We keep hearing the same thing from home woodworkers and small joinery shops: when gluing up, one hand holds the work, so the clamp has to be put on, tightened and let go with the other. I want a one-handed bar clamp for boards and frames up to 130 mm wide, reaching at least 55 mm in from the edge. It should also close right up on thin strips and not mark softwood. A firm squeeze, 250 N at the middle of the grip, should give at least 400 N on the work, and that has to stay on after the hand lets go. Each squeeze should close it by at least 4 mm. One finger should free it at full force with no more than 75 N. The open grip can't be over 75 mm across at its middle, or small hands are out.

People will overdo it, so 600 N between the jaws mustn't bend or break anything, and it should survive 5,000 full squeezes among sawdust and glue. Keep it under 400 g and inside 360 x 200 mm, so it hangs on the shop's display pegs. It should also push things apart, changed over in a minute with an ordinary screwdriver.

We're planning 300,000 a year, sold at the cheaper end of the middle, so cost matters a lot. We're a general hand-tool maker: presses, machining, moulding and die casting in house, with regular suppliers for forgings, heat treatment, springs, wire, plating, drawn and extruded stock, and fasteners.

# The design

**What one hand has to do**

The hand must slide the jaws to the work, build force, leave it there and release it. Three load cases follow:

- Working: 400 N between the pads from a 250 N squeeze.
- Overload: 600 N between the pads.
- Handle: 250 N at the palm, 5,000 times.

I size for 150 mm opening and 62 mm reach, so that the clamp slips easily over 130 mm work. With the pad's middle 51.75 mm from the bar's axis, the overload bends the bar with 600 × 51.75 = 31,000 N·mm.

**Getting force without a second hand**

1. *Squeeze drive.* The force has to come from a squeeze, so I use a pistol grip with a trigger that feeds the bar through a sliding body.

2. *Friction grip, no teeth.* At 130 mm opening and 400 N, the bar's flex stores only about 0.7 mm at the pads. A rack with 1.5 mm teeth can fall back by up to its pitch, and lose most of that. A tilted steel plate grips a smooth bar anywhere. It also lets the jaws be pushed shut by hand.

3. *Two gripping pieces.* A drive plate moves the bar during the squeeze. A release lever, hooked into the body, holds it between squeezes.

**Making the plates bite, every time**

4. *Offset against thickness.* A plate locks if its load acts further from the bar's axis than its thickness divided by twice the friction. I assume a slippery 0.12.
   - Drive plate, 4 mm: needs 16.7 mm, has 21.5 mm.
   - Release lever, 3 mm: needs 12.5 mm, has 17 mm.

   The lever's offset also sets what one finger must pull. The bite slips once the finger has cut it to 3 / (2 × 0.18) = 8.3 mm. With the hook 22 mm above the bar's axis and the tip 62 mm below the hook, 400 N would take about 87 N to free, over the 75 N asked. So the hook sits at 17 mm and the tail reaches 12 mm lower, which puts the tip 69 mm below the hook: 87 × (17 − 8.3) / (22 − 8.3) × 62 / 69 = 50 N.

5. *Slot play.* The slots are 15.15 mm high on a 15 mm bar. The drive plate bites after 2 degrees of tilt, which costs 1.2 mm of the trigger nose's 6.1 mm stroke and leaves 4.9 mm of feed. With slot and bar at their limits, about 4.4 mm is left. That is why the slots are shaved and the bar's height is drawn to h9.

6. *Plate strength.* A 250 N squeeze puts about 1,000 N on the plate. The bite is then 1,000 × 21.5 / 4 = 5,400 N, which puts about 400 MPa into the legs beside the slot. Both plates are C45, hardened to 50 HRC.

**The trigger's ratio, squeezed from both sides**

7. *Thrust.* The jaw's moment presses the bar into guides about 56 mm apart. At a dry friction of 0.3, 400 N at the pads needs about 810 N from the plate: (400 × 51.75 + 810 × 21.5) / 56 = 680 N on each guide, and 400 + 2 × 0.3 × 680 = 808 N.

8. *Ratio.* The nose sits 11 mm below the pivot and the middle of the grip 54.5 mm below, a ratio of about 5. With friction at nose and pin, the hand needs about 200 N at the start of the stroke and 250 N at its end, where the nose pushes 24 mm below the bar's axis. Halfway, 250 N gives about 445 N on the work, which is the clamp's rating. A ratio of 7 over the same 28 degree swing would feed only about 3.2 mm, under the 4 mm asked.

9. *One spring returns everything.* The drive spring squares the plate, slides it back and pushes the trigger out. It gives 23 N at rest. A small brake spring of about 31 N keeps the release lever tilted.

**A stiff bar and light jaws**

10. *Bar.* C45 steel, 15 × 5 × 320 mm, with a shallow channel in each face. Even with the whole overload at its weakest section, the screw hole, it would see only about 210 MPa. It is hardened to 45 HRC, softer than the plates that bite it.

11. *Jaws and body.* Glass-filled nylon, PA6-GF30. The mouldings weigh about 125 g. Die-cast aluminium at the same walls would double that, and take the clamp from 340 g to about 465 g.

12. *One frame, one cover.* Two half shells would split the jaw, the hook and the handle along a seam, with the clamping load beside it. I make jaw, hook, housing and handle in one moulding, open on one side. The drive drops in sideways and a cover shuts it in.

13. *End jaw.* A 37 mm sleeve carries the moment to the bar, and one M5 screw holds it. Beyond 8 mm from the screw, the slot's loaded floor and roof slope 1.5 degrees, so the loaded bar lies along them and not on their ends.

14. *Spreading.* The bar has a second screw hole at its rear. Take out the screw, put the end jaw there facing outward, and the same squeeze pushes work apart.

15. *Pads.* Soft TPE caps clip on flanges. Each leans in 1.4 degrees at its tip, since bar and jaws open there under load.

**Making 300,000 a year**

- Body: injection moulded, parted on the bar's middle plane, with two slides for the bar's slots. This asks for draft, ribs in the jaw and pockets in the thick handle.
- End jaw: moulded the same way; two slides meet at the screw.
- Cover: moulded with a straight pull, its wall following the raised field.
- Trigger: moulded and pulled front to rear, so its channel and grooves run that way; side pins form the pivot holes.
- Pads: moulded in TPE, with lips small enough to strip off the core.
- Drive plate and release lever: progressive dies, slots pierced then shaved; hardened and blackened.
- Bar: sawn from bright-drawn, round-edged flat; channels milled, holes drilled, then hardened, tempered straight and blackened. A drawn profile would save the milling, if a die is worth buying.
- Springs: coiled, closed ends.
- Bought: 4 × 24 pivot pin, four 2.9 × 13 tapping screws, two 3 mm solid rivets, M5 × 20 countersunk screw, M5 lock nut.

**Putting it together**

1. Lay the body open side up. Put in the trigger and its pin.
2. Add the drive plate, then the drive spring in its pocket.
3. Seat the brake spring. Hook in the release lever, pressing the spring back with its top edge, and swing it upright.
4. Hold the lever square and feed the bar in from the rear.
5. Fit the cover; drive its four screws from the far side.
6. Set the two rivets in the bar. They stop the body running off.
7. Slide on the end jaw, add nut and screw, and push on both pads.

**Check against the brief**

| Target | Verdict |
|---|---|
| 130 mm work | Met: opens to 150 mm |
| 55 mm reach | Met: 62 mm |
| Closes on thin strips | Met at the pad tips only; unloaded, the heels stand 1.7 mm apart |
| No marks on softwood | To be tested; about 0.75 MPa at 400 N |
| 400 N from a 250 N squeeze | Met while squeezing, for work centred on the pads: 200 to 250 N with dry guides, so no margin at the end of a stroke. Missed there for work gripped 55 mm in: 400 × (400 + 0.6 × 400 × 51.75 / 56) / (400 + 0.6 × 400 × 62.5 / 56) = 372 N, until the grip is lowered as below |
| Force stays on | Missed late in a stroke, and all through it for work gripped 55 mm in: I estimate 15% is lost as the brake takes over, leaving about 420 N early and 340 N at the end, or 420 × 372 / 400 = 391 N and 340 × 372 / 400 = 316 N gripped 55 mm in. Oiled guides help, but before moulds are ordered the grip's middle must drop from 54.5 to 70 mm below the pivot, for 316 × 70 / 54.5 = 406 N, with a deeper root to the handle for the longer arm. That is only 6 N to spare, so the 15%, and the nylon's creep during a glue-up, must first be measured on a trial clamp, and the grip dropped further if they take more |
| 4 mm a squeeze | Met: 4.9 mm, about 4.4 mm at the tolerance limits |
| Release at 75 N | Met: about 50 N at the tip for 400 N, and 52 N for the 420 N left early in a stroke, at a friction of 0.18 |
| Grip 75 mm | Met: about 63 mm, and 69 mm at the lowered middle |
| 600 N overload | Bar, release lever and drive plate met, at about 210, 450 and 580 MPa in steel hardened to yield above 1,000 MPa; mouldings to be tested, the hook at an estimated 75 MPa, and to 650 N with the lowered grip, as 250 N can then give 400 × 250 / 200 × 70 / 54.5 = 642 N early in a stroke |
| 5,000 squeezes | To be tested; the handle's root is estimated at 66 MPa, with little margin, and its deeper form must come under the fatigue strength of damp PA6-GF30 |
| Sawdust and glue | To be tested; nothing is sealed, and dust can make the plates slip, below a friction of 4 / (2 × 21.5) = 0.09. If it does, the bar needs a wiper ahead of the release lever |
| 400 g | Met: 340 g |
| 360 × 200 mm | Met: 320 × 173 mm, and about 188 mm high with the lowered grip |
| Spreading | One screw, 6.9 / 0.8 = 9 turns each way; the minute is still to be timed. Its nut sits loose in the pocket, which must be made to grip it |
| Cost | Not costed; parts and tooling must be priced, and the buyer asked for a target |

The lowered grip can leave 420 × 70 / 54.5 = 539 N to free: the tip then needs 52 × 539 / 420 = 67 N. At a friction of 0.2 it would be 539 × (17 − 7.5) / 69 = 74 N, so this has to be measured too, and the tail lengthened if it comes out over 75 N.

The lever's spring pushes only 4.5 mm below the hook, and a trial must show that it still tilts the lever among sawdust. The long tail's tip also stands about 7 mm further from the fingers than a tail 12 mm shorter would, which small hands have to try. The lowered grip isn't in the model yet: it still has the grip's middle 54.5 mm below the pivot and the shallower handle root.

design.py (build123d, millimetres) builds the pieces and their assembly, and ends with product, the parts list, where each made piece names the folder of its shop programs. Its other words: bodies: what moves as one, the first standing still; joins: how the copies of a body hold; joints: a tree, each at 0 in the pose drawn; holds_by: the pair that keeps a setting, or hand, or load; stops: copies that meet at the end of a range; followers: pushed along until they touch; springs: their two ends; order: each copy with the way it comes from, and how far; show: about six seconds of the product at work; stands: false if it is held, hung or bolted down; pushed: stays until it is moved on; yearly: how many are made in a year; spec: the ratings, loads, sizes and flows of such a product; turn: leaves its place by turning.

FILE: design.py
"""One-handed trigger bar clamp: 150 mm capacity, 62 mm throat, 445 N.

Pieces are drawn in side view: X runs rearward along the bar, Y up to the pads, Z out to the cover.
Body, cover and trigger have their origin on the bar's axis, in the middle of the housing.
"""
from functools import cache
from math import acos, asin, atan2, cos, degrees, hypot, radians, sin, tan

from build123d import *


CAPACITY, THROAT, OPENING, RATING = 150, 62, 35, 445
GRIP, THRUST = 250, 900  # N: a full squeeze; what the plate pushes at the rating, with dry guides (friction 0.3)
DRAFT, SLIDE_DRAFT, COVER_DRAFT = 1, 0.5, 6

# Bar: bright-drawn flat; the plate and the lever bite on its height, which is drawn to h9 (+0 / -0.043)
BAR_L, BAR_H, BAR_T, BAR_R, BAR_END_R = 320, 15, 5, 1.5, 2  # the round corners lead it through slots and spring
CHANNEL_DEPTH, CHANNEL_W, CHANNEL_R = 0.7, 10, 2
JAW_HOLE_D, JAW_HOLE_PITCH = 5.5, 280  # clearance for M5; the rear hole takes the end jaw for spreading
STOP_D, STOP_HOLE_D, STOP_HEAD_D, STOP_HEAD_H, STOP_PITCH = 3, 3.1, 5.25, 1.8, 236  # solid rivet
BAR_WEB = BAR_T - 2 * CHANNEL_DEPTH
GUIDE_PLAY, SLEEVE_PLAY = 0.2, 0.1  # a side, in the body and in the end jaw
RELIEF_H, RELIEF_W = 11.5, 15  # lets the rear stop pin in to its seat, and cores the housing's rear wall

# Pads, and the flange that each one catches on
PAD_T, PAD_H, PAD_W, PAD_R, PAD_GROOVE = 7, 35.5, 19.5, 2.5, 0.8
PAD_Y = BAR_H / 2 + THROAT - PAD_H / 2
PAD_FLOOR, PAD_LIP = 3, 0.7
TOE_IN = 1.4  # each pad leans in at its tip, so that play and flex bring the two parallel under load
FLANGE_T, FLANGE_H, FLANGE_W = 2.6, 31, 15.5

# Both jaws: a web with a rim and slanting ribs
JAW_W, JAW_WEB, JAW_EDGE, BAY_R = 12, 3, 0.9, 1.2

# End jaw, from its screw
END_FACE = 34
END_JAW = [(-18.5, 5), (-18.5, 15, 6), (2, 54.5, 5), (22, 65, 6), (29.5, 65), (29.5, 38.5), (25.5, 38.5, 2),
           (17, 23.5, 5), (17, 5)]
END_BAYS = [[(5, 53), (22.5, 62.5), (27, 62.5), (27, 41), (24.5, 41)],
            [(3.5, 51.5), (23, 39.5), (14.5, 24), (14.5, 14), (-7.5, 30.5)],
            [(-8.5, 28.5), (15, 11), (-17.5, 11)]]
SLEEVE = [(-18.5, 10.5), (-18.5, -9.5), (-13, -11.5), (13, -11.5), (18.5, -9.5), (18.5, 10.5)]
SLEEVE_W, SLEEVE_R, SLEEVE_EDGE = 16.5, 3.5, 3
SLEEVE_LIP = 15.5  # the wall under the bar ends square, short of the sleeve's corners
# Past a land, the slot's floor behind the screw and its roof ahead of it have more draft, so that the loaded bar
# lies along them and not on their ends
SLEEVE_LAND, SLEEVE_FLARE = 8, 1
SCREW_D, SCREW_L, SCREW_HEAD_D, SCREW_HEAD_H, SCREW_SUNK = 5, 20, 9.3, 2.7, 0.15  # ISO 7046 M5
SCREW_LAND = SCREW_HEAD_H - (SCREW_HEAD_D - SCREW_D) / 2
NUT_AF, NUT_H, NUT_COLLAR, NUT_SEAT = 8, 4.7, 1.5, 5  # ISO 7040 M5 lock nut
NUT_BOSS_D, NUT_BOSS_TOP = 13, 12.5  # shrouds the nut and the screw's tip
HOLLOW_H, HOLLOW_W, SCREW_BOSS = 7, 9, 6.5  # the sleeve's walls are cored from both ends, but not at the screw

# Housing and cover
HOUSING_L, HOUSING_H, HOUSING_W, CORNER_L, CORNER_H = 65, 38, 20, 8.5, 7.5
FRONT, REAR = -HOUSING_L / 2, HOUSING_L / 2
CHIN = [(FRONT, -8), (FRONT, -13, 1.5), (-26, -HOUSING_H / 2, 1.5), (-20, -HOUSING_H / 2)]  # stands out under the cover
WALL, END_WALL = 2.5, 4.5
FIELD_H, FIELD_RISE, FIELD_SLOPE, FIELD_END = 29, 3, 60, 25  # the raised oval
FAR_FIELD_END = 19  # on the far side it ends with the room
FIXINGS = [(-25, -13), (-23.5, 13), (20, -13), (20, 13)]
BOSS_D, BOSS_FOOT, HEAD_SEAT = 6, 0, -3  # the cover's bosses and the screws' heads sit in sockets
FIXING_D, FIXING_L, FIXING_PILOT, FIXING_CLEAR = 2.9, 13, 2.5, 3.2  # ST 2.9 tapping screw

# Body: jaw with the lever's hook, and a handle of T section
BODY_FACE = -52
HOOK_X, HOOK_Y = -38, 17
BODY_JAW = [(-47.5, 38.5), (-47.5, 65), (-40, 65, 6), (-11, 54.5, 6), (REAR, 12.5, 4), (REAR, 8), (FRONT, 8),
            (FRONT, 21, 2.7), (HOOK_X, 21, 2.5), (HOOK_X, 15.5, 1.5), (-42.5, 15.5, 3), (-44, 19, 3), (-44, 28, 6),
            (-42.5, 33, 6), (-42, 38.5)]
LUG_Y, LUG_L, LUG_H, LUG_W = -10, 5, 3, 8  # stops the release lever when it stands square
BODY_BAYS = [[(-45, 40.5), (-45, 62.5), (-40.5, 62.5), (-13.5, 52.5)],
             [(-38.5, 40.5), (-11.5, 51), (-0.5, 40.5), (-28.5, 25), (-30, 30, 4), (-38, 33, 2)],
             [(-33, 19.5), (1, 39), (22, 19.5, 1.1)]]
SPINE = [(13.5, -12, 1.8), (13, -32.5, 3), (22, -49.5, 10), (25, -56.5, 10), (18.3, -101, 1.8), (23.5, -101, 1.8),
         (31, -51, 12), (25, -20.5, 8), (29, -12, 1.8)]
SPINE_W, SPINE_EDGE = 17.5, 1.5
FIN = [(16, -27.5), (-3.5, -27.5, 3), (-3.5, -40, 3), (11.5, -55.5, 12), (9.5, -81.5, 25), (4.5, -93.5, 25),
       (3.5, -104.5, 3), (21, -99), (26.5, -54), (16, -33)]
FIN_W, FIN_BLEND = 3.5, 1.5
PANEL, PANEL_DEPTH = [(18.5, -24.5), (16.5, -32), (23.5, -47), (28, -47.5), (22.5, -24.5)], 0.4
# The handle's thick part is cored from the far side, between ribs that tie its two walls together
CORING = [[(17.3, -19.3), (16.5, -29.5), (22, -29.5, 2), (20.5, -19.3)],
          [(16.3, -32), (21.5, -41), (25, -41), (23, -32)],
          [(22.5, -43.5), (26.3, -55), (28.3, -55), (26.5, -43.5)]]
CORING_FLOOR = 3
HOOK_CORES, HOOK_CORE_D = [(-40.3, 23.3), (-34, 24), (-40.3, 28.3), (-34, 29)], 2  # pins core the middle of the hook's root
CORNER_CORING = [(21, 8), (30, 8), (30, 10.5), (26.5, 14)]  # the housing's upper rear corner, from both sides
CORNER_CORE, CORNER_CORE_D = (26.5, -10), 4  # the lower one carries the handle, so its core is round
CORNER_WEB = 5.5

# Trigger
TRIGGER_W, TRIGGER_FACE_W, TRIGGER_BEVEL, TRIGGER_RIM = 17, 9, 3.5, 0.3
TRIGGER_WALL = 2.8
TRIGGER_X, TRIGGER_KNEE, TRIGGER_RAKE, TRIGGER_R = -21.5, -38.5, 26, 40
TRIGGER_REAR = [(-4, -30, 0), (-4.5, -41, 20), (-3, -52.5, 8), (-30.5, -100, 3)]
TRIGGER_TOE = [(-54, -95.5), (-46, -99.5, 5)]
SHOULDER = [(-10.5, -3), (-23, -23)]  # lies against the housing at rest
BORDER, GROOVE_MARGIN = 2.5, 5.5  # from the rear edge: the raised rim, and where the grooves end
FORK_W, FORK_Y, FORK_R = 5, -29.5, 2.3
GROOVES, GROOVE_TOP, GROOVE_PITCH, GROOVE_W, GROOVE_DEPTH = 22, -28, 3.1, 0.9, 0.4
PIVOT, PIVOT_D, PIVOT_L = (-5.5, -10.5), 4, 24  # ISO 2338 pin
HEAD_R, PIVOT_BOSS_D, PIVOT_BOSS_FACE = 5.5, 8, 9
SWING, ARM, NOSE_R = 28, 11, 14  # the trigger's travel, and its nose below the pivot
NOSE_RIB_Y, NOSE_RIB_H, NOSE_RIB_GAP = -22, 37, 5.4  # two inner ribs widen nose and head, and brace the fork
STOP_RIB = [(-52, -92.3), (-38.4, -92.5), (-40.2, -95.5), (-52, -95.7)]  # meets the fin, so the grip can't pinch

# Drive plate and release lever: each bites the bar when it is tilted until two edges of its slot touch
SLOT_H, SLOT_W, SLOT_R = BAR_H + 0.15, BAR_T + 0.6, BAR_R  # shaved to size in the die, +0.03 / -0
PLATE_X, PLATE_T, PLATE_W, PLATE_FOOT, PLATE_R = 0.5, 4, 19, -26.5, 2  # 1 thicker than the lever, for the thrust
PLATE_TOP, RIB_Y = 16, 10  # the plate tilts on a rib of the housing
LEVER_T, LEVER_W, LEVER_TOP, LEVER_KNEE, LEVER_TAIL = 3, 14, 18.5, -14, 37
LEVER_BEND, LEVER_R, LEVER_TIP_R = 29, 12, 3
PLATE_BITE, LEVER_BITE = (degrees(acos(BAR_H / hypot(SLOT_H, t)) - atan2(t, SLOT_H)) for t in (PLATE_T, LEVER_T))
NOSE = (PLATE_X - NOSE_R, PIVOT[1] - ARM)
NOSE_SWUNG = Vector(PIVOT) + (Vector(NOSE) - Vector(PIVOT)).rotate(Axis.Z, SWING)
IDLE = (RIB_Y - NOSE_SWUNG.Y) * tan(radians(PLATE_BITE))  # of the nose's stroke, until the plate has bitten
ADVANCE = NOSE_SWUNG.X - NOSE[0] - IDLE  # of the bar, at each full squeeze
TAKE_UP = degrees(asin(IDLE / ARM))

# Springs
SEAT_X, BRAKE_Y, BRAKE_SEAT = 17, 12.5, -28
DRIVE_SPRING = dict(wire=1.2, outer=19, active_coils=2, free_length=25,
                    fitted_length=SEAT_X - PLATE_X - PLATE_T)
BRAKE_SPRING = dict(wire=0.8, outer=5, active_coils=4, free_length=9.5, fitted_length=7.2)

# The housing's room. The end walls guide the bar, and a rib holds the plate square at rest. Until the bar is in,
# a pocket holds the drive spring on its axis, and spring and plate lie on a rail
CEILING, POCKET_X, POCKET_Y = HOUSING_H / 2 - WALL, 13, DRIVE_SPRING["outer"] / 2
RAIL_W, RAIL_Z = 2, -PLATE_W / 2 - 0.15
DRIVE_ROOM = [(FRONT + END_WALL, -8, 0.4), (FRONT + END_WALL, 8, 0.4), (-18, 8), (-18, CEILING), (PLATE_X - 4, CEILING),
              (PLATE_X - 3, 8.5), (PLATE_X, 8.5), (PLATE_X, RIB_Y), (PLATE_X - 1, CEILING), (POCKET_X, CEILING),
              (POCKET_X, POCKET_Y), (SEAT_X, POCKET_Y), (SEAT_X, -POCKET_Y), (POCKET_X, -POCKET_Y), (POCKET_X - 0.5, -23),
              SHOULDER[1], (-18, -15), (-18, -8)]

# The bar as it stands, and the rear stop pin at full opening
JAW_X = BODY_FACE - OPENING - END_FACE
BAR_X = JAW_X + JAW_HOLE_PITCH / 2
STOP_X = BAR_X + STOP_PITCH / 2 + OPENING - CAPACITY


def outline(points, radius=0):
    """A closed side view. A corner is (x, y), rounded by radius, or (x, y, its own radius)."""
    corners, radii = [p[:2] for p in points], [p[2] if len(p) > 2 else radius for p in points]
    with BuildSketch() as sketch:
        with BuildLine():
            if any(radii):
                FilletPolyline(*corners, radius=radii, close=True)
            else:
                Polyline(*corners, close=True)
        make_face()
    face = sketch.face()
    return face if face.normal_at().Z > 0 else -face


def drafted(face, start, end, angle=DRAFT, edge=0):
    """The face drawn from Z = start to end, narrowing as it goes; edge rounds the narrow end."""
    way = Vector(0, 0, 1 if end > start else -1)
    with BuildPart() as part:
        extrude(Pos(Z=start) * face, abs(end - start), dir=way)
        sides = part.faces().filter_by(lambda f: abs(f.normal_at().Z) < 0.5)
        draft(sides, Plane((0, 0, start), z_dir=way), angle)
        if edge:
            fillet(part.faces().sort_by(Axis((0, 0, 0), way))[-1].edges(), edge)
    return part.part


def both_sides(face, width, edge=0):
    """The face drafted to both sides of the parting plane."""
    with BuildPart() as part:
        add(drafted(face, 0, width / 2, edge=edge))
        mirror(about=Plane.XY)
    return part.part


def disc(d, at=(0, 0)):
    return Pos(*at) * Face(Wire.make_circle(d / 2))


def passage(width, height, radius, start, end):
    """A hole along X that a slide forms; it widens from start to end."""
    with BuildSketch() as section:
        RectangleRounded(width, height, radius)
    return Rot(Y=90) * drafted(section.face(), start, end, -SLIDE_DRAFT)


def bar_slot(start, end, play):
    return passage(BAR_T + 2 * play, BAR_H + 2 * play, BAR_R, start, end)


def pad_place(face_x, way):
    """The middle of a pad's face, which leans about its tip; way: where along X its jaw lies."""
    return Pos(face_x, PAD_Y + PAD_H / 2) * Rot(Z=way * TOE_IN) * Pos(Y=-PAD_H / 2)


def ribbed_jaw(rim, bays, face_x, way):
    """A jaw with bays between its ribs on both sides, and the flange for its pad."""
    with BuildSketch() as flange:
        with Locations(pad_place(face_x, way) * Pos(way * (PAD_FLOOR + FLANGE_T / 2))):
            RectangleRounded(FLANGE_T, FLANGE_H, 0.6)
    with BuildPart() as jaw:
        add(drafted(outline(rim, 1.2), 0, JAW_W / 2, edge=JAW_EDGE))
        add([drafted(outline(bay, BAY_R), JAW_W / 2, JAW_WEB / 2, edge=0.9) for bay in bays], mode=Mode.SUBTRACT)
        fillet(jaw.faces().sort_by(Axis.Z)[-1].inner_wires().edges(), 0.5)
        add(drafted(flange.face(), 0, FLANGE_W / 2, edge=0.4))
        mirror(about=Plane.XY)
    return jaw.part


@cache
def octagon(inset=0):
    with BuildSketch() as sketch:
        x, y = HOUSING_L / 2, HOUSING_H / 2
        corner = [(x, y - CORNER_H), (x - CORNER_L, y)]
        half = corner + [(-u, v) for u, v in corner[::-1]]
        add(outline(half + [(-u, -v) for u, v in half], 4 if inset else 1.5))
        if inset:
            offset(amount=-inset)
    return sketch.face()


@cache
def crown(wall=0):
    """All that lies under the housing's face and its raised oval field, or a wall further in."""
    top = HOUSING_W / 2 + WALL - wall
    shrink = wall * tan(radians(45 - FIELD_SLOPE / 2))
    with BuildSketch() as field:
        with Locations((FIELD_END - HOUSING_L, 0)):
            SlotOverall(2 * HOUSING_L - 2 * shrink, FIELD_H - 2 * shrink)
    with BuildPart() as part:
        with Locations((0, 0, top)):
            Box(4 * HOUSING_L, 2 * HOUSING_H, 2 * HOUSING_W, align=(Align.CENTER, Align.CENTER, Align.MAX))
        add(drafted(field.face(), top, top + FIELD_RISE, FIELD_SLOPE, edge=5 - wall))
        if not wall:
            fillet(part.faces().filter_by(Plane.XY).sort_by(Axis.Z)[1].inner_wires()[0].edges(), 3)
    return part.part


def far_crown(wall=0):
    return Pos(FAR_FIELD_END - FIELD_END) * crown(wall).mirror(Plane.XY)


def pivot_seat():
    return drafted(disc(PIVOT_D + 0.2, PIVOT), PIVOT_BOSS_FACE - 1, PIVOT_L / 2 + 0.3, SLIDE_DRAFT)


@cache
def housing_room():
    """The room for the drive, open to the cover."""
    floor = -HOUSING_W / 2
    with BuildSketch() as rail:
        with Locations((PLATE_X - 1, 0)):
            RectangleRounded(SEAT_X + 2, RAIL_W, 0.5, align=(Align.MIN, Align.CENTER))
    with BuildPart() as room:
        add(drafted(outline(DRIVE_ROOM, 1), floor, -floor + 1, -DRAFT))
        add(drafted(outline(DRIVE_ROOM, 1), floor, floor - 2 * FIELD_RISE))
        add(far_crown(WALL), mode=Mode.INTERSECT)
        add(drafted(disc(PIVOT_BOSS_D, PIVOT), -PIVOT_BOSS_FACE, -HOUSING_W, -DRAFT), mode=Mode.SUBTRACT)
        add(drafted(rail.face(), RAIL_Z, -HOUSING_W, -DRAFT), mode=Mode.SUBTRACT)
        add(pivot_seat().mirror(Plane.XY))
    return room.part


def far_coring():
    """The pockets that reach from the far side across the parting."""
    pockets = [(outline(pocket, 0.8), SPINE_W) for pocket in CORING]
    pockets += [(disc(HOOK_CORE_D, spot), JAW_W) for spot in HOOK_CORES]
    return [drafted(face, -width / 2, width / 2 - CORING_FLOOR, SLIDE_DRAFT) for face, width in pockets]


def body_slots(reach=HOUSING_L):
    """What the front and the rear slide take out. Each ends flat against the core of the housing's room."""
    with BuildPart() as front:
        add(bar_slot(FRONT + END_WALL + 0.5, -reach, GUIDE_PLAY))
        add(Rot(Y=90) * drafted(disc(BRAKE_SPRING["outer"] + 0.5, (0, BRAKE_Y)), BRAKE_SEAT, -reach, -SLIDE_DRAFT))
        add(housing_room(), mode=Mode.SUBTRACT)
    with BuildPart() as rear:
        add(bar_slot(SEAT_X - 0.5, reach, GUIDE_PLAY))
        with Locations(*[(0, 0, way * (BAR_T - CHANNEL_DEPTH + GUIDE_PLAY)) for way in (-1, 1)]):  # tongues in the channels
            add(passage(BAR_T, CHANNEL_W - 2, CHANNEL_R, STOP_X, SEAT_X - 1), mode=Mode.SUBTRACT)
        add(passage(RELIEF_W, RELIEF_H, 2, STOP_X - 1, reach))
        add(Pos(STOP_X, 0, BAR_WEB / 2) * make_stop_pin())  # a seat for each head of the pin
        add(housing_room(), mode=Mode.SUBTRACT)
    return front.part, rear.part


def handle():
    """A spine for the palm, and a fin that the trigger's channel closes over."""
    with BuildPart() as grip:
        add(drafted(outline(SPINE), 0, SPINE_W / 2, edge=SPINE_EDGE))
        add(drafted(outline(FIN, 1), 0, FIN_W / 2, edge=0.8))
        root = grip.edges(Select.NEW).filter_by_position(Axis.Z, FIN_W / 2 - 0.01, FIN_W / 2 + 0.01)
        fillet(root, FIN_BLEND)
        mirror(about=Plane.XY)
        add(drafted(outline(PANEL, 1.2), SPINE_W / 2, SPINE_W / 2 - PANEL_DEPTH, 30), mode=Mode.SUBTRACT)
    return grip.part


def make_body():
    with BuildSketch() as lug:
        with Locations((HOOK_X + LEVER_T, LUG_Y)):
            RectangleRounded(LUG_L, LUG_H, 0.6, align=(Align.MIN, Align.CENTER))
    housing = (octagon() + outline(CHIN)).face()
    with BuildPart() as body:
        add(drafted(housing, 0, -HOUSING_W))
        add(far_crown(), mode=Mode.INTERSECT)
        add(drafted(housing, 0, HOUSING_W / 2))
        add(handle())
        fillet(body.edges(Select.NEW).filter_by_position(Axis.Y, -HOUSING_H / 2 - 0.1, -HOUSING_H / 2 + 4), 1)
        add(ribbed_jaw(BODY_JAW, BODY_BAYS, BODY_FACE, 1))
        add(both_sides(lug.face(), LUG_W))
        corners = [drafted(core, way * CORNER_WEB / 2, way * HOUSING_W, -SLIDE_DRAFT)
                   for core in (outline(CORNER_CORING, 0.8), disc(CORNER_CORE_D, CORNER_CORE)) for way in (-1, 1)]
        add([housing_room(), *far_coring(), *corners], mode=Mode.SUBTRACT)
        add(body_slots(), mode=Mode.SUBTRACT)
        sockets = [drafted(disc(BOSS_D + 0.2, spot), floor, mouth, -SLIDE_DRAFT)
                   for spot in FIXINGS for floor, mouth in ((BOSS_FOOT, HOUSING_W), (HEAD_SEAT, -HOUSING_W))]
        add(sockets, mode=Mode.SUBTRACT)
        with Locations(*FIXINGS):
            Hole(FIXING_CLEAR / 2, HOUSING_W)
    return body.part


def cover_hollow(wall):
    with BuildPart() as hollow:
        add(drafted(octagon(wall), HOUSING_W / 2 - 1, HOUSING_W))
        add(crown(wall), mode=Mode.INTERSECT)
    return hollow.part


def make_cover():
    rim, top = HOUSING_W / 2, HOUSING_W / 2 + WALL + FIELD_RISE
    with BuildPart() as inside:
        for spot in FIXINGS:
            add(drafted(disc(BOSS_D, spot), BOSS_FOOT, top, -SLIDE_DRAFT))
        add(drafted(disc(PIVOT_BOSS_D, PIVOT), PIVOT_BOSS_FACE, top, -DRAFT))
    with BuildPart() as cover:
        add(drafted(octagon(), rim, 2 * rim, COVER_DRAFT))
        add(crown(), mode=Mode.INTERSECT)
        sides = cover.faces().filter_by(lambda f: -0.5 < f.normal_at().Z < 0.2)
        fillet([e for e in sides.edges() if min(v.Z for v in e.vertices()) > rim + 1], 0.9)
        add(cover_hollow(WALL) - inside.part, mode=Mode.SUBTRACT)
        add(inside.part.split(Plane.XY.offset(rim + 1), Keep.BOTTOM))
        for spot in FIXINGS:
            add(drafted(disc(FIXING_PILOT, spot), BOSS_FOOT, rim + 1, SLIDE_DRAFT), mode=Mode.SUBTRACT)
        add(pivot_seat(), mode=Mode.SUBTRACT)
    return cover.part


def flared_slot(way, reach):
    """The bar's slot from the screw to one end of the sleeve."""
    with BuildPart() as slot:
        for x in (0, SLEEVE_LAND, reach):
            growth, flare = x * tan(radians(SLIDE_DRAFT)), max(0, x - SLEEVE_LAND) * tan(radians(SLEEVE_FLARE))
            play = SLEEVE_PLAY + growth
            with BuildSketch(Plane.YZ.offset(way * x)), Locations((-way * flare / 2, 0)):
                RectangleRounded(BAR_H + 2 * play + flare, BAR_T + 2 * play, BAR_R + growth)
        loft(ruled=True)
    return slot.part


def sleeve_slots(reach=HOUSING_L):
    """What the end jaw's two slides take out; they meet at the screw."""
    return [flared_slot(way, reach) + passage(HOLLOW_W, HOLLOW_H, 1, way * SCREW_BOSS, way * reach)
            + Pos(Y=-BAR_H / 2) * passage(BAR_T + 1, BAR_H, 1, way * SLEEVE_LIP, way * reach) for way in (-1, 1)]

def make_end_jaw():
    with BuildPart() as jaw:
        add(ribbed_jaw(END_JAW, END_BAYS, END_FACE, -1))
        add(both_sides(outline(SLEEVE, SLEEVE_R), SLEEVE_W, SLEEVE_EDGE))
        add(drafted(disc(NUT_BOSS_D), -NUT_SEAT, -NUT_BOSS_TOP, edge=0.8))
        add(sleeve_slots(), mode=Mode.SUBTRACT)
        with Locations((0, 0, SLEEVE_W / 2 - SCREW_LAND)):
            CounterSinkHole(JAW_HOLE_D / 2, SCREW_HEAD_D / 2 + SCREW_SUNK, counter_sink_angle=90)
        with BuildSketch(mode=Mode.PRIVATE) as pocket:
            RegularPolygon(NUT_AF / 2 + 0.1, 6, major_radius=False)
        add(drafted(pocket.face(), -NUT_SEAT, -SLEEVE_W, -SLIDE_DRAFT), mode=Mode.SUBTRACT)
    return jaw.part

def make_pad():
    """Its face lies on Z = 0, its back is open upward."""
    with BuildSketch() as back:
        RectangleRounded(PAD_W, PAD_H, PAD_R)
    with BuildPart() as pad:
        add(drafted(back.face(), PAD_T, 0, edge=0.6))
        fillet(pad.faces().sort_by(Axis.Z)[-1].edges(), 0.5)
        with BuildSketch(Plane.XY.offset(PAD_FLOOR)):
            RectangleRounded(FLANGE_W, FLANGE_H, 0.3)
        extrude(amount=PAD_T, taper=-DRAFT, mode=Mode.SUBTRACT)
        with BuildSketch(Plane.XZ):  # lips with a lead-in
            x, z = FLANGE_W / 2, PAD_FLOOR + FLANGE_T
            Polygon((x + 0.2, z), (x + 0.2, PAD_T), (x, PAD_T), (x - PAD_LIP, z + 0.4), (x - PAD_LIP, z), align=None)
            mirror(about=Plane.YZ)
        extrude(amount=FLANGE_H / 2 - 4, both=True)
        for across in (Plane.XZ, Plane.YZ):
            with BuildSketch(across):
                RegularPolygon(PAD_GROOVE, 4)
            extrude(amount=PAD_H, both=True, mode=Mode.SUBTRACT)
    return pad.part


@cache
def trigger_skin(depth):
    """The trigger's bevelled section, so far under its flanks, swept down the finger face."""
    rake = radians(TRIGGER_RAKE)
    with BuildLine() as path:
        FilletPolyline((TRIGGER_X, 5), (TRIGGER_X, TRIGGER_KNEE),
                       (TRIGGER_X - 85 * sin(rake), TRIGGER_KNEE - 85 * cos(rake)), radius=TRIGGER_R)
    side, face = TRIGGER_W / 2 - depth, TRIGGER_FACE_W / 2 - 0.4 * depth
    half = [(depth, face, 3), (TRIGGER_BEVEL + 0.5 * depth, side, 1.5), (40, side + 36 * tan(radians(DRAFT)), 0)]
    with BuildPart() as skin:
        with BuildSketch(Plane((TRIGGER_X, 5), x_dir=(1, 0, 0), z_dir=(0, -1, 0))):
            add(outline(half + [(u, -v, r) for u, v, r in half[::-1]]))
        sweep(path=path.wire())
    return skin.part


def trigger_channel():
    """The room inside the trigger, less its ribs."""
    with BuildPart() as ribs:
        with BuildSketch(Plane.YZ.offset(TRIGGER_X)):
            with Locations((NOSE_RIB_Y, 0)), GridLocations(0, NOSE_RIB_GAP + TRIGGER_W / 2, 1, 2):
                Rectangle(NOSE_RIB_H, TRIGGER_W / 2)
        extrude(amount=PLATE_X - TRIGGER_X + 1, taper=DRAFT)
        extrude(outline(STOP_RIB, 0.5), TRIGGER_W / 2, both=True)
    return trigger_skin(TRIGGER_WALL) - ribs.part


def trigger_outline():
    """The head round the pivot, the nose that pushes the plate's foot, and the grip."""
    with BuildSketch() as side:
        with Locations(PIVOT):
            Circle(HEAD_R)
        with Locations(NOSE):
            Circle(NOSE_R)
        make_hull()
        add(outline([SHOULDER[1], (-30, -35), *TRIGGER_TOE, *TRIGGER_REAR[::-1], PIVOT]))
        add(outline([*SHOULDER, (-30, -35), (-35, -10)]), mode=Mode.SUBTRACT)
    return side.face()


def make_trigger():
    rake = tan(radians(TRIGGER_RAKE))
    with BuildPart() as grooves:
        for k in range(GROOVES):
            y = GROOVE_TOP - k * GROOVE_PITCH
            x = TRIGGER_X - 2 + min(0, y - TRIGGER_KNEE) * rake
            with BuildSketch():
                with Locations((x, y)):
                    Trapezoid(GROOVE_W, 30, 90 - SLIDE_DRAFT, rotation=-90, align=(Align.CENTER, Align.MIN))
        extrude(amount=TRIGGER_W, both=True)
        ends = [(x - GROOVE_MARGIN, y, r) for x, y, r in TRIGGER_REAR]
        extrude(outline(ends + [(-70, -100), (-70, -20), (ends[0][0], -20)]), TRIGGER_W, both=True, mode=Mode.INTERSECT)
        add(trigger_skin(GROOVE_DEPTH), mode=Mode.SUBTRACT)
    with BuildPart() as trigger:
        border = [(x - BORDER, y, r) for x, y, r in TRIGGER_REAR[:-1]] + [(-36, -105), (-20, -105), (10, -53), (10, -25)]
        extrude(outline(border), TRIGGER_W, both=True)
        add(trigger_skin(-TRIGGER_RIM), mode=Mode.INTERSECT)
        add(trigger_skin(0))
        extrude(trigger_outline(), TRIGGER_W, both=True, mode=Mode.INTERSECT)
        add([trigger_channel(), grooves.part], mode=Mode.SUBTRACT)
        with BuildSketch(Plane.YZ.offset(TRIGGER_X + TRIGGER_WALL + 0.5)):
            with Locations((FORK_Y + 15, 0)):
                RectangleRounded(30, FORK_W, FORK_R)
        extrude(amount=-2 * TRIGGER_WALL, taper=-DRAFT, mode=Mode.SUBTRACT)
        with Locations(PIVOT):
            Hole(PIVOT_D / 2 + 0.1)
    return trigger.part


def make_bar():
    with BuildPart() as bar:
        with BuildSketch(Plane.YZ):
            RectangleRounded(BAR_H, BAR_T, BAR_R)
            with Locations(*[(0, way * (BAR_T - CHANNEL_DEPTH)) for way in (-1, 1)]):
                RectangleRounded(CHANNEL_W, BAR_T, CHANNEL_R, mode=Mode.SUBTRACT)
        extrude(amount=BAR_L / 2 + 1, both=True)
        with BuildSketch():
            RectangleRounded(BAR_L, BAR_H + 0.2, BAR_END_R)
        extrude(amount=BAR_T, both=True, mode=Mode.INTERSECT)
        for pitch, d in ((JAW_HOLE_PITCH, JAW_HOLE_D), (STOP_PITCH, STOP_HOLE_D)):
            with GridLocations(pitch, 0, 2, 1):
                Hole(d / 2)
    return bar.part


def make_drive_plate():
    """It lies on Z = 0, with its slot about the origin."""
    with BuildPart() as plate:
        with BuildSketch():
            with Locations((0, (PLATE_TOP + PLATE_FOOT) / 2)):
                RectangleRounded(PLATE_W, PLATE_TOP - PLATE_FOOT, PLATE_R)
            RectangleRounded(SLOT_W, SLOT_H, SLOT_R, mode=Mode.SUBTRACT)
        extrude(amount=PLATE_T)
    return plate.part


def make_release_lever():
    """Its rear face lies on Z = 0, with the slot about the origin; the tail is bent up."""
    with BuildPart() as lever:
        with BuildSketch():
            with Locations((0, (LEVER_TOP + LEVER_KNEE) / 2)):
                Rectangle(LEVER_W, LEVER_TOP - LEVER_KNEE)
            RectangleRounded(SLOT_W, SLOT_H, SLOT_R, mode=Mode.SUBTRACT)
        extrude(amount=LEVER_T)
        knee = Axis((0, LEVER_KNEE, LEVER_T + LEVER_R), (-1, 0, 0))
        end = lever.faces().sort_by(Axis.Y)[0]
        revolve(end, knee, LEVER_BEND)
        end = end.rotate(knee, LEVER_BEND)
        extrude(end, LEVER_TAIL)
        tip = lever.faces().sort_by(Axis.Y)[0]
        fillet(tip.edges().sort_by(SortBy.LENGTH)[:2], LEVER_TIP_R)
    return lever.part


def make_spring(spring):
    with BuildPart() as coil:
        with BuildSketch():
            Circle(spring["outer"] / 2)
            Circle(spring["outer"] / 2 - spring["wire"], mode=Mode.SUBTRACT)
        extrude(amount=spring["fitted_length"])
    return coil.part


def make_drive_spring():
    return make_spring(DRIVE_SPRING)


def make_brake_spring():
    return make_spring(BRAKE_SPRING)


def make_stop_pin():
    """A solid rivet as set, with a head on each side of the bar's web."""
    with BuildPart() as pin:
        with BuildSketch(Plane.XZ):
            with BuildLine():
                TangentArc((0, STOP_HEAD_H), (STOP_HEAD_D / 2, 0), tangent=(1, 0))
                Polyline((STOP_HEAD_D / 2, 0), (STOP_D / 2, 0), (STOP_D / 2, -BAR_WEB / 2), (0, -BAR_WEB / 2), (0, STOP_HEAD_H))
            make_face()
        revolve(axis=Axis.Z)
        mirror(about=Plane.XY.offset(-BAR_WEB / 2))
    return pin.part


def make_pivot_pin():
    with BuildPart() as pin:
        Cylinder(PIVOT_D / 2, PIVOT_L, align=(Align.CENTER, Align.CENTER, Align.MIN))
        chamfer(pin.edges().filter_by(GeomType.CIRCLE), 0.4)
    return pin.part


def cross_recess(span, depth):
    with BuildPart() as recess:
        Box(span, span / 5, 2 * depth)
        Box(span / 5, span, 2 * depth)
        Cone(span / 8, span / 2, depth, align=(Align.CENTER, Align.CENTER, Align.MAX), mode=Mode.INTERSECT)
    return recess.part


def make_jaw_screw():
    with BuildPart() as screw:
        top = (Align.CENTER, Align.CENTER, Align.MAX)
        Cylinder(SCREW_HEAD_D / 2, SCREW_LAND, align=top)
        with Locations((0, 0, -SCREW_LAND)):
            Cone(SCREW_D / 2, SCREW_HEAD_D / 2, SCREW_HEAD_H - SCREW_LAND, align=top)
        Cylinder(SCREW_D / 2, SCREW_L, align=top)
        add(cross_recess(5.2, 2.8), mode=Mode.SUBTRACT)
    return screw.part


def make_jaw_nut():
    with BuildPart() as nut:
        with BuildSketch():
            RegularPolygon(NUT_AF / 2, 6, major_radius=False)
        extrude(amount=NUT_H)
        with Locations((0, 0, NUT_H + NUT_COLLAR / 2)):
            Cone(0.47 * NUT_AF, 0.4 * NUT_AF, NUT_COLLAR)
        Hole(SCREW_D / 2)
    return nut.part


def make_cover_screw():
    with BuildPart() as screw:
        with BuildSketch(Plane.XZ):
            Polygon((0, -FIXING_L), (0.3, -FIXING_L), (FIXING_D / 2, 2.3 - FIXING_L), (FIXING_D / 2, 0), (2.75, 0),
                    (2.75, 1.4), (1.8, 2.4), (0, 2.4), align=None)
        revolve(axis=Axis.Z)
        add(Pos(Z=2.4) * cross_recess(3, 1.6), mode=Mode.SUBTRACT)
    return screw.part


HEIGHT = -outline(FIN, 1).bounding_box().min.Y  # of the bar's axis over the handle's tip


def at(x, y=0, z=0):
    """A place in the side view, in the product's frame."""
    return [x, -z, y + HEIGHT]


if __name__ == "__main__":
    side = Location(at(0), (90, 0, 0))
    rearward, forward, far = Rot(Y=90), Rot(Y=-90), Rot(X=180)
    cocked = Pos(HOOK_X, HOOK_Y) * Rot(Z=-LEVER_BITE) * Pos(LEVER_T, 0.05 - HOOK_Y)  # against the hook, biting the bar
    pad, stop_pin, cover_screw = make_pad(), make_stop_pin(), make_cover_screw()
    assembly = Compound(children=[
        side * make_body(),  # Body-1
        side * make_cover(),  # Cover-1
        side * make_trigger(),  # Trigger-1
        side * Pos(*PIVOT, -PIVOT_L / 2) * make_pivot_pin(),  # Pivot pin-1
        *[side * Pos(x, y, HEAD_SEAT) * far * cover_screw for x, y in FIXINGS],  # Cover screw
        side * Pos(PLATE_X) * rearward * make_drive_plate(),  # Drive plate-1
        side * Pos(PLATE_X + PLATE_T) * rearward * make_drive_spring(),  # Drive spring-1
        side * cocked * forward * make_release_lever(),  # Release lever-1
        side * Pos(BRAKE_SEAT, BRAKE_Y) * forward * make_brake_spring(),  # Brake spring-1
        side * Pos(BAR_X) * make_bar(),  # Bar-1
        *[side * Pos(BAR_X + way * STOP_PITCH / 2, 0, BAR_WEB / 2) * stop_pin for way in (-1, 1)],  # Stop pin
        side * Pos(JAW_X) * make_end_jaw(),  # End jaw-1
        side * Pos(JAW_X, 0, SLEEVE_W / 2 - SCREW_SUNK) * make_jaw_screw(),  # Jaw screw-1
        side * Pos(JAW_X, 0, -NUT_SEAT) * far * make_jaw_nut(),  # Jaw nut-1
        side * pad_place(JAW_X + END_FACE, -1) * forward * pad,  # Pad-1
        side * pad_place(BODY_FACE, 1) * rearward * pad,  # Pad-2
    ])

YELLOW, BLACK = "#fdc60b plastic", "#38383a plastic"
product = {
    "name": "One-handed trigger bar clamp, 150 mm",
    "yearly": 300000,
    "pieces": {
        "Body": {"folder": "body", "material": "PA6-GF30", "finish": YELLOW},
        "End jaw": {"folder": "end_jaw", "material": "PA6-GF30", "finish": YELLOW},
        "Cover": {"folder": "cover", "material": "PA6-GF30", "finish": BLACK},
        "Trigger": {"folder": "trigger", "material": "PA6-GF30", "finish": BLACK},
        "Pad": {"folder": "pad", "material": "TPE", "finish": BLACK},
        "Bar": {"folder": "bar", "material": "steel C45", "finish": "blackened steel"},
        "Release lever": {"folder": "release_lever", "material": "steel C45", "finish": "blackened steel"},
        "Drive plate": {"folder": "drive_plate", "material": "steel C45", "finish": "blackened steel"},
        "Drive spring": {"folder": "drive_spring", "material": "spring steel", "finish": "steel"},
        "Brake spring": {"folder": "brake_spring", "material": "spring steel", "finish": "steel"},
        "Pivot pin": {"bought": "ISO2338 4x24"},
        "Cover screw": {"bought": "TAPPING 2.9x13", "finish": "blackened steel"},
        "Stop pin": {"bought": "RIVET 3x3.6", "finish": "blackened steel"},
        "Jaw screw": {"bought": "countersunk screw M5 x 20, cross recess, ISO 7046", "material": "steel",
                      "finish": "blackened steel", "grams": 3.2,
                      "threads": [{"male": True, "d": SCREW_D, "pitch": 0.8, "from": [0, 0, -3], "to": [0, 0, -SCREW_L]}]},
        "Jaw nut": {"bought": "ISO7040 M5", "finish": "blackened steel"},
    },
    "bodies": {
        "body": ["Body-1"],
        "bar": ["Bar-1", "Stop pin-1", "Stop pin-2", "End jaw-1", "Jaw screw-1", "Jaw nut-1", "Pad-1"],
        "trigger": ["Trigger-1"],
        "plate": ["Drive plate-1"],
        "lever": ["Release lever-1"],
    },
    "joins": [["Pad-1", "End jaw-1", "snap"], ["Pad-2", "Body-1", "snap"]],
    "joints": [
        {"name": "release", "type": "hinge", "on": "body", "moves": "lever", "at": at(HOOK_X, HOOK_Y), "axis": [0, -1, 0],
         "range": [0, LEVER_BITE]},
        # The cocked lever lets the bar close, and holds it against opening until it is pulled square
        {"name": "bar", "type": "slide", "on": "body", "moves": "bar", "at": at(0), "axis": [1, 0, 0],
         "range": [OPENING - CAPACITY, OPENING], "holds_by": ["Release lever-1", "Bar-1"]},
        {"name": "squeeze", "type": "hinge", "on": "body", "moves": "trigger", "at": at(*PIVOT), "axis": [0, -1, 0],
         "range": [0, SWING], "holds_by": "hand"},  # let go, the drive spring returns it through the plate
        # The plate hangs on the bar, and rocks on the trigger's nose
        {"name": "grip", "type": "turn-slide", "on": "bar", "moves": "plate", "at": at(PLATE_X + PLATE_T / 2, NOSE[1]),
         "axis": [1, 0, 0], "about": [0, -1, 0],
         "range": {"slide": [-OPENING, CAPACITY - OPENING + IDLE], "turn": [0, PLATE_BITE]}},
    ],
    "followers": [{"joint": "bar", "between": ["Drive plate-1", "Trigger-1"], "pushed": True},
                  {"joint": "grip.slide", "between": ["Drive plate-1", "Trigger-1"], "toward": -1},
                  {"joint": "grip.turn", "between": ["Drive plate-1", "Body-1"], "toward": 1}],
    "stops": [
        {"joint": "bar", "at": OPENING, "between": ["Pad-1", "Pad-2"]},
        {"joint": "bar", "at": OPENING - CAPACITY, "between": ["Stop pin-2", "Body-1"]},
        {"joint": "squeeze", "at": 0, "between": ["Trigger-1", "Body-1"]},
        {"joint": "squeeze", "at": SWING, "between": ["Trigger-1", "Body-1"]},
        {"joint": "grip.turn", "at": PLATE_BITE, "between": ["Drive plate-1", "Bar-1"]},
        {"joint": "release", "at": 0, "between": ["Release lever-1", "Bar-1"]},
        {"joint": "release", "at": LEVER_BITE, "between": ["Release lever-1", "Body-1"]},
    ],
    "springs": [
        {"copy": "Drive spring-1", "from": ["plate", at(PLATE_X + PLATE_T)], "to": ["body", at(SEAT_X)]},
        {"copy": "Brake spring-1", "from": ["body", at(BRAKE_SEAT, BRAKE_Y)],
         "to": ["lever", at(BRAKE_SEAT - BRAKE_SPRING["fitted_length"], BRAKE_Y)]},
    ],
    "order": [
        {"put": ["Body-1"]},
        {"put": ["Trigger-1"], "from": [-1, 0, -2], "travel": 30},
        {"put": ["Pivot pin-1"], "from": [0, -1, 0], "travel": 30},
        {"put": ["Drive plate-1"], "from": [0, -1, 0], "travel": 30},
        {"put": ["Drive spring-1"], "from": [0, -1, 0], "travel": 30},
        {"put": ["Brake spring-1"], "from": [-1, 0, 0], "travel": 30},
        {"put": ["Release lever-1"], "from": [-0.4, 0, -1], "travel": 30,  # its top edge presses the spring back; hooked in, then swung upright
         "turn": {"at": at(HOOK_X, HOOK_Y), "axis": [0, 1, 0], "angle": 20}},
        {"put": ["Bar-1"], "from": [1, 0, 0], "travel": 190},
        {"put": ["Cover-1"], "from": [0, -1, 0], "travel": 20},
        {"put": [f"Cover screw-{k}" for k in range(1, 5)], "from": [0, 1, 0], "travel": 30},
        {"put": ["Stop pin-1", "Stop pin-2"], "from": [0, -1, 0], "travel": 15},
        {"put": ["End jaw-1"], "from": [-1, 0, 0], "travel": 45},
        {"put": ["Jaw nut-1"], "from": [0, 1, 0], "travel": 15},
        {"put": ["Jaw screw-1"], "from": [0, -1, 0], "travel": 25},
        {"put": ["Pad-1"], "from": [1, 0, 0], "travel": 12},
        {"put": ["Pad-2"], "from": [-1, 0, 0], "travel": 12},
    ],
    "show": [
        {"move": {"release": LEVER_BITE}, "seconds": 0.3},
        {"move": {"bar": OPENING - CAPACITY}, "seconds": 1},
        {"move": {"release": 0}, "seconds": 0.2},
        {"move": {"bar": OPENING - 3 * ADVANCE - 0.1}, "seconds": 1},
        *[step for left in (3, 2, 1) for step in (
            {"move": {"squeeze": TAKE_UP, "bar": OPENING - left * ADVANCE - 0.1}, "seconds": 0.2},
            {"move": {"squeeze": SWING}, "seconds": 0.6},
            {"move": {"squeeze": 0}, "seconds": 0.4})],
    ],
    "stands": False,
    "spec": {
        "size": [BAR_L, None, None],
        "work": [{"drive": "squeeze", "by": "hand", "out": "bar", "travel": ADVANCE, "newtons": THRUST}],
        "loads": [{"joint": "squeeze", "newtons": GRIP},
                  {"on": "Body-1", "newtons": GRIP, "way": [-1, 0, 0], "at": at(28.5, -65)},  # the palm
                  {"on": "Pad-1", "newtons": RATING, "way": [-1, 0, 0], "at": at(BODY_FACE - OPENING, PAD_Y)},
                  {"on": "Pad-2", "newtons": RATING, "way": [1, 0, 0], "at": at(BODY_FACE, PAD_Y)}],
    },
}
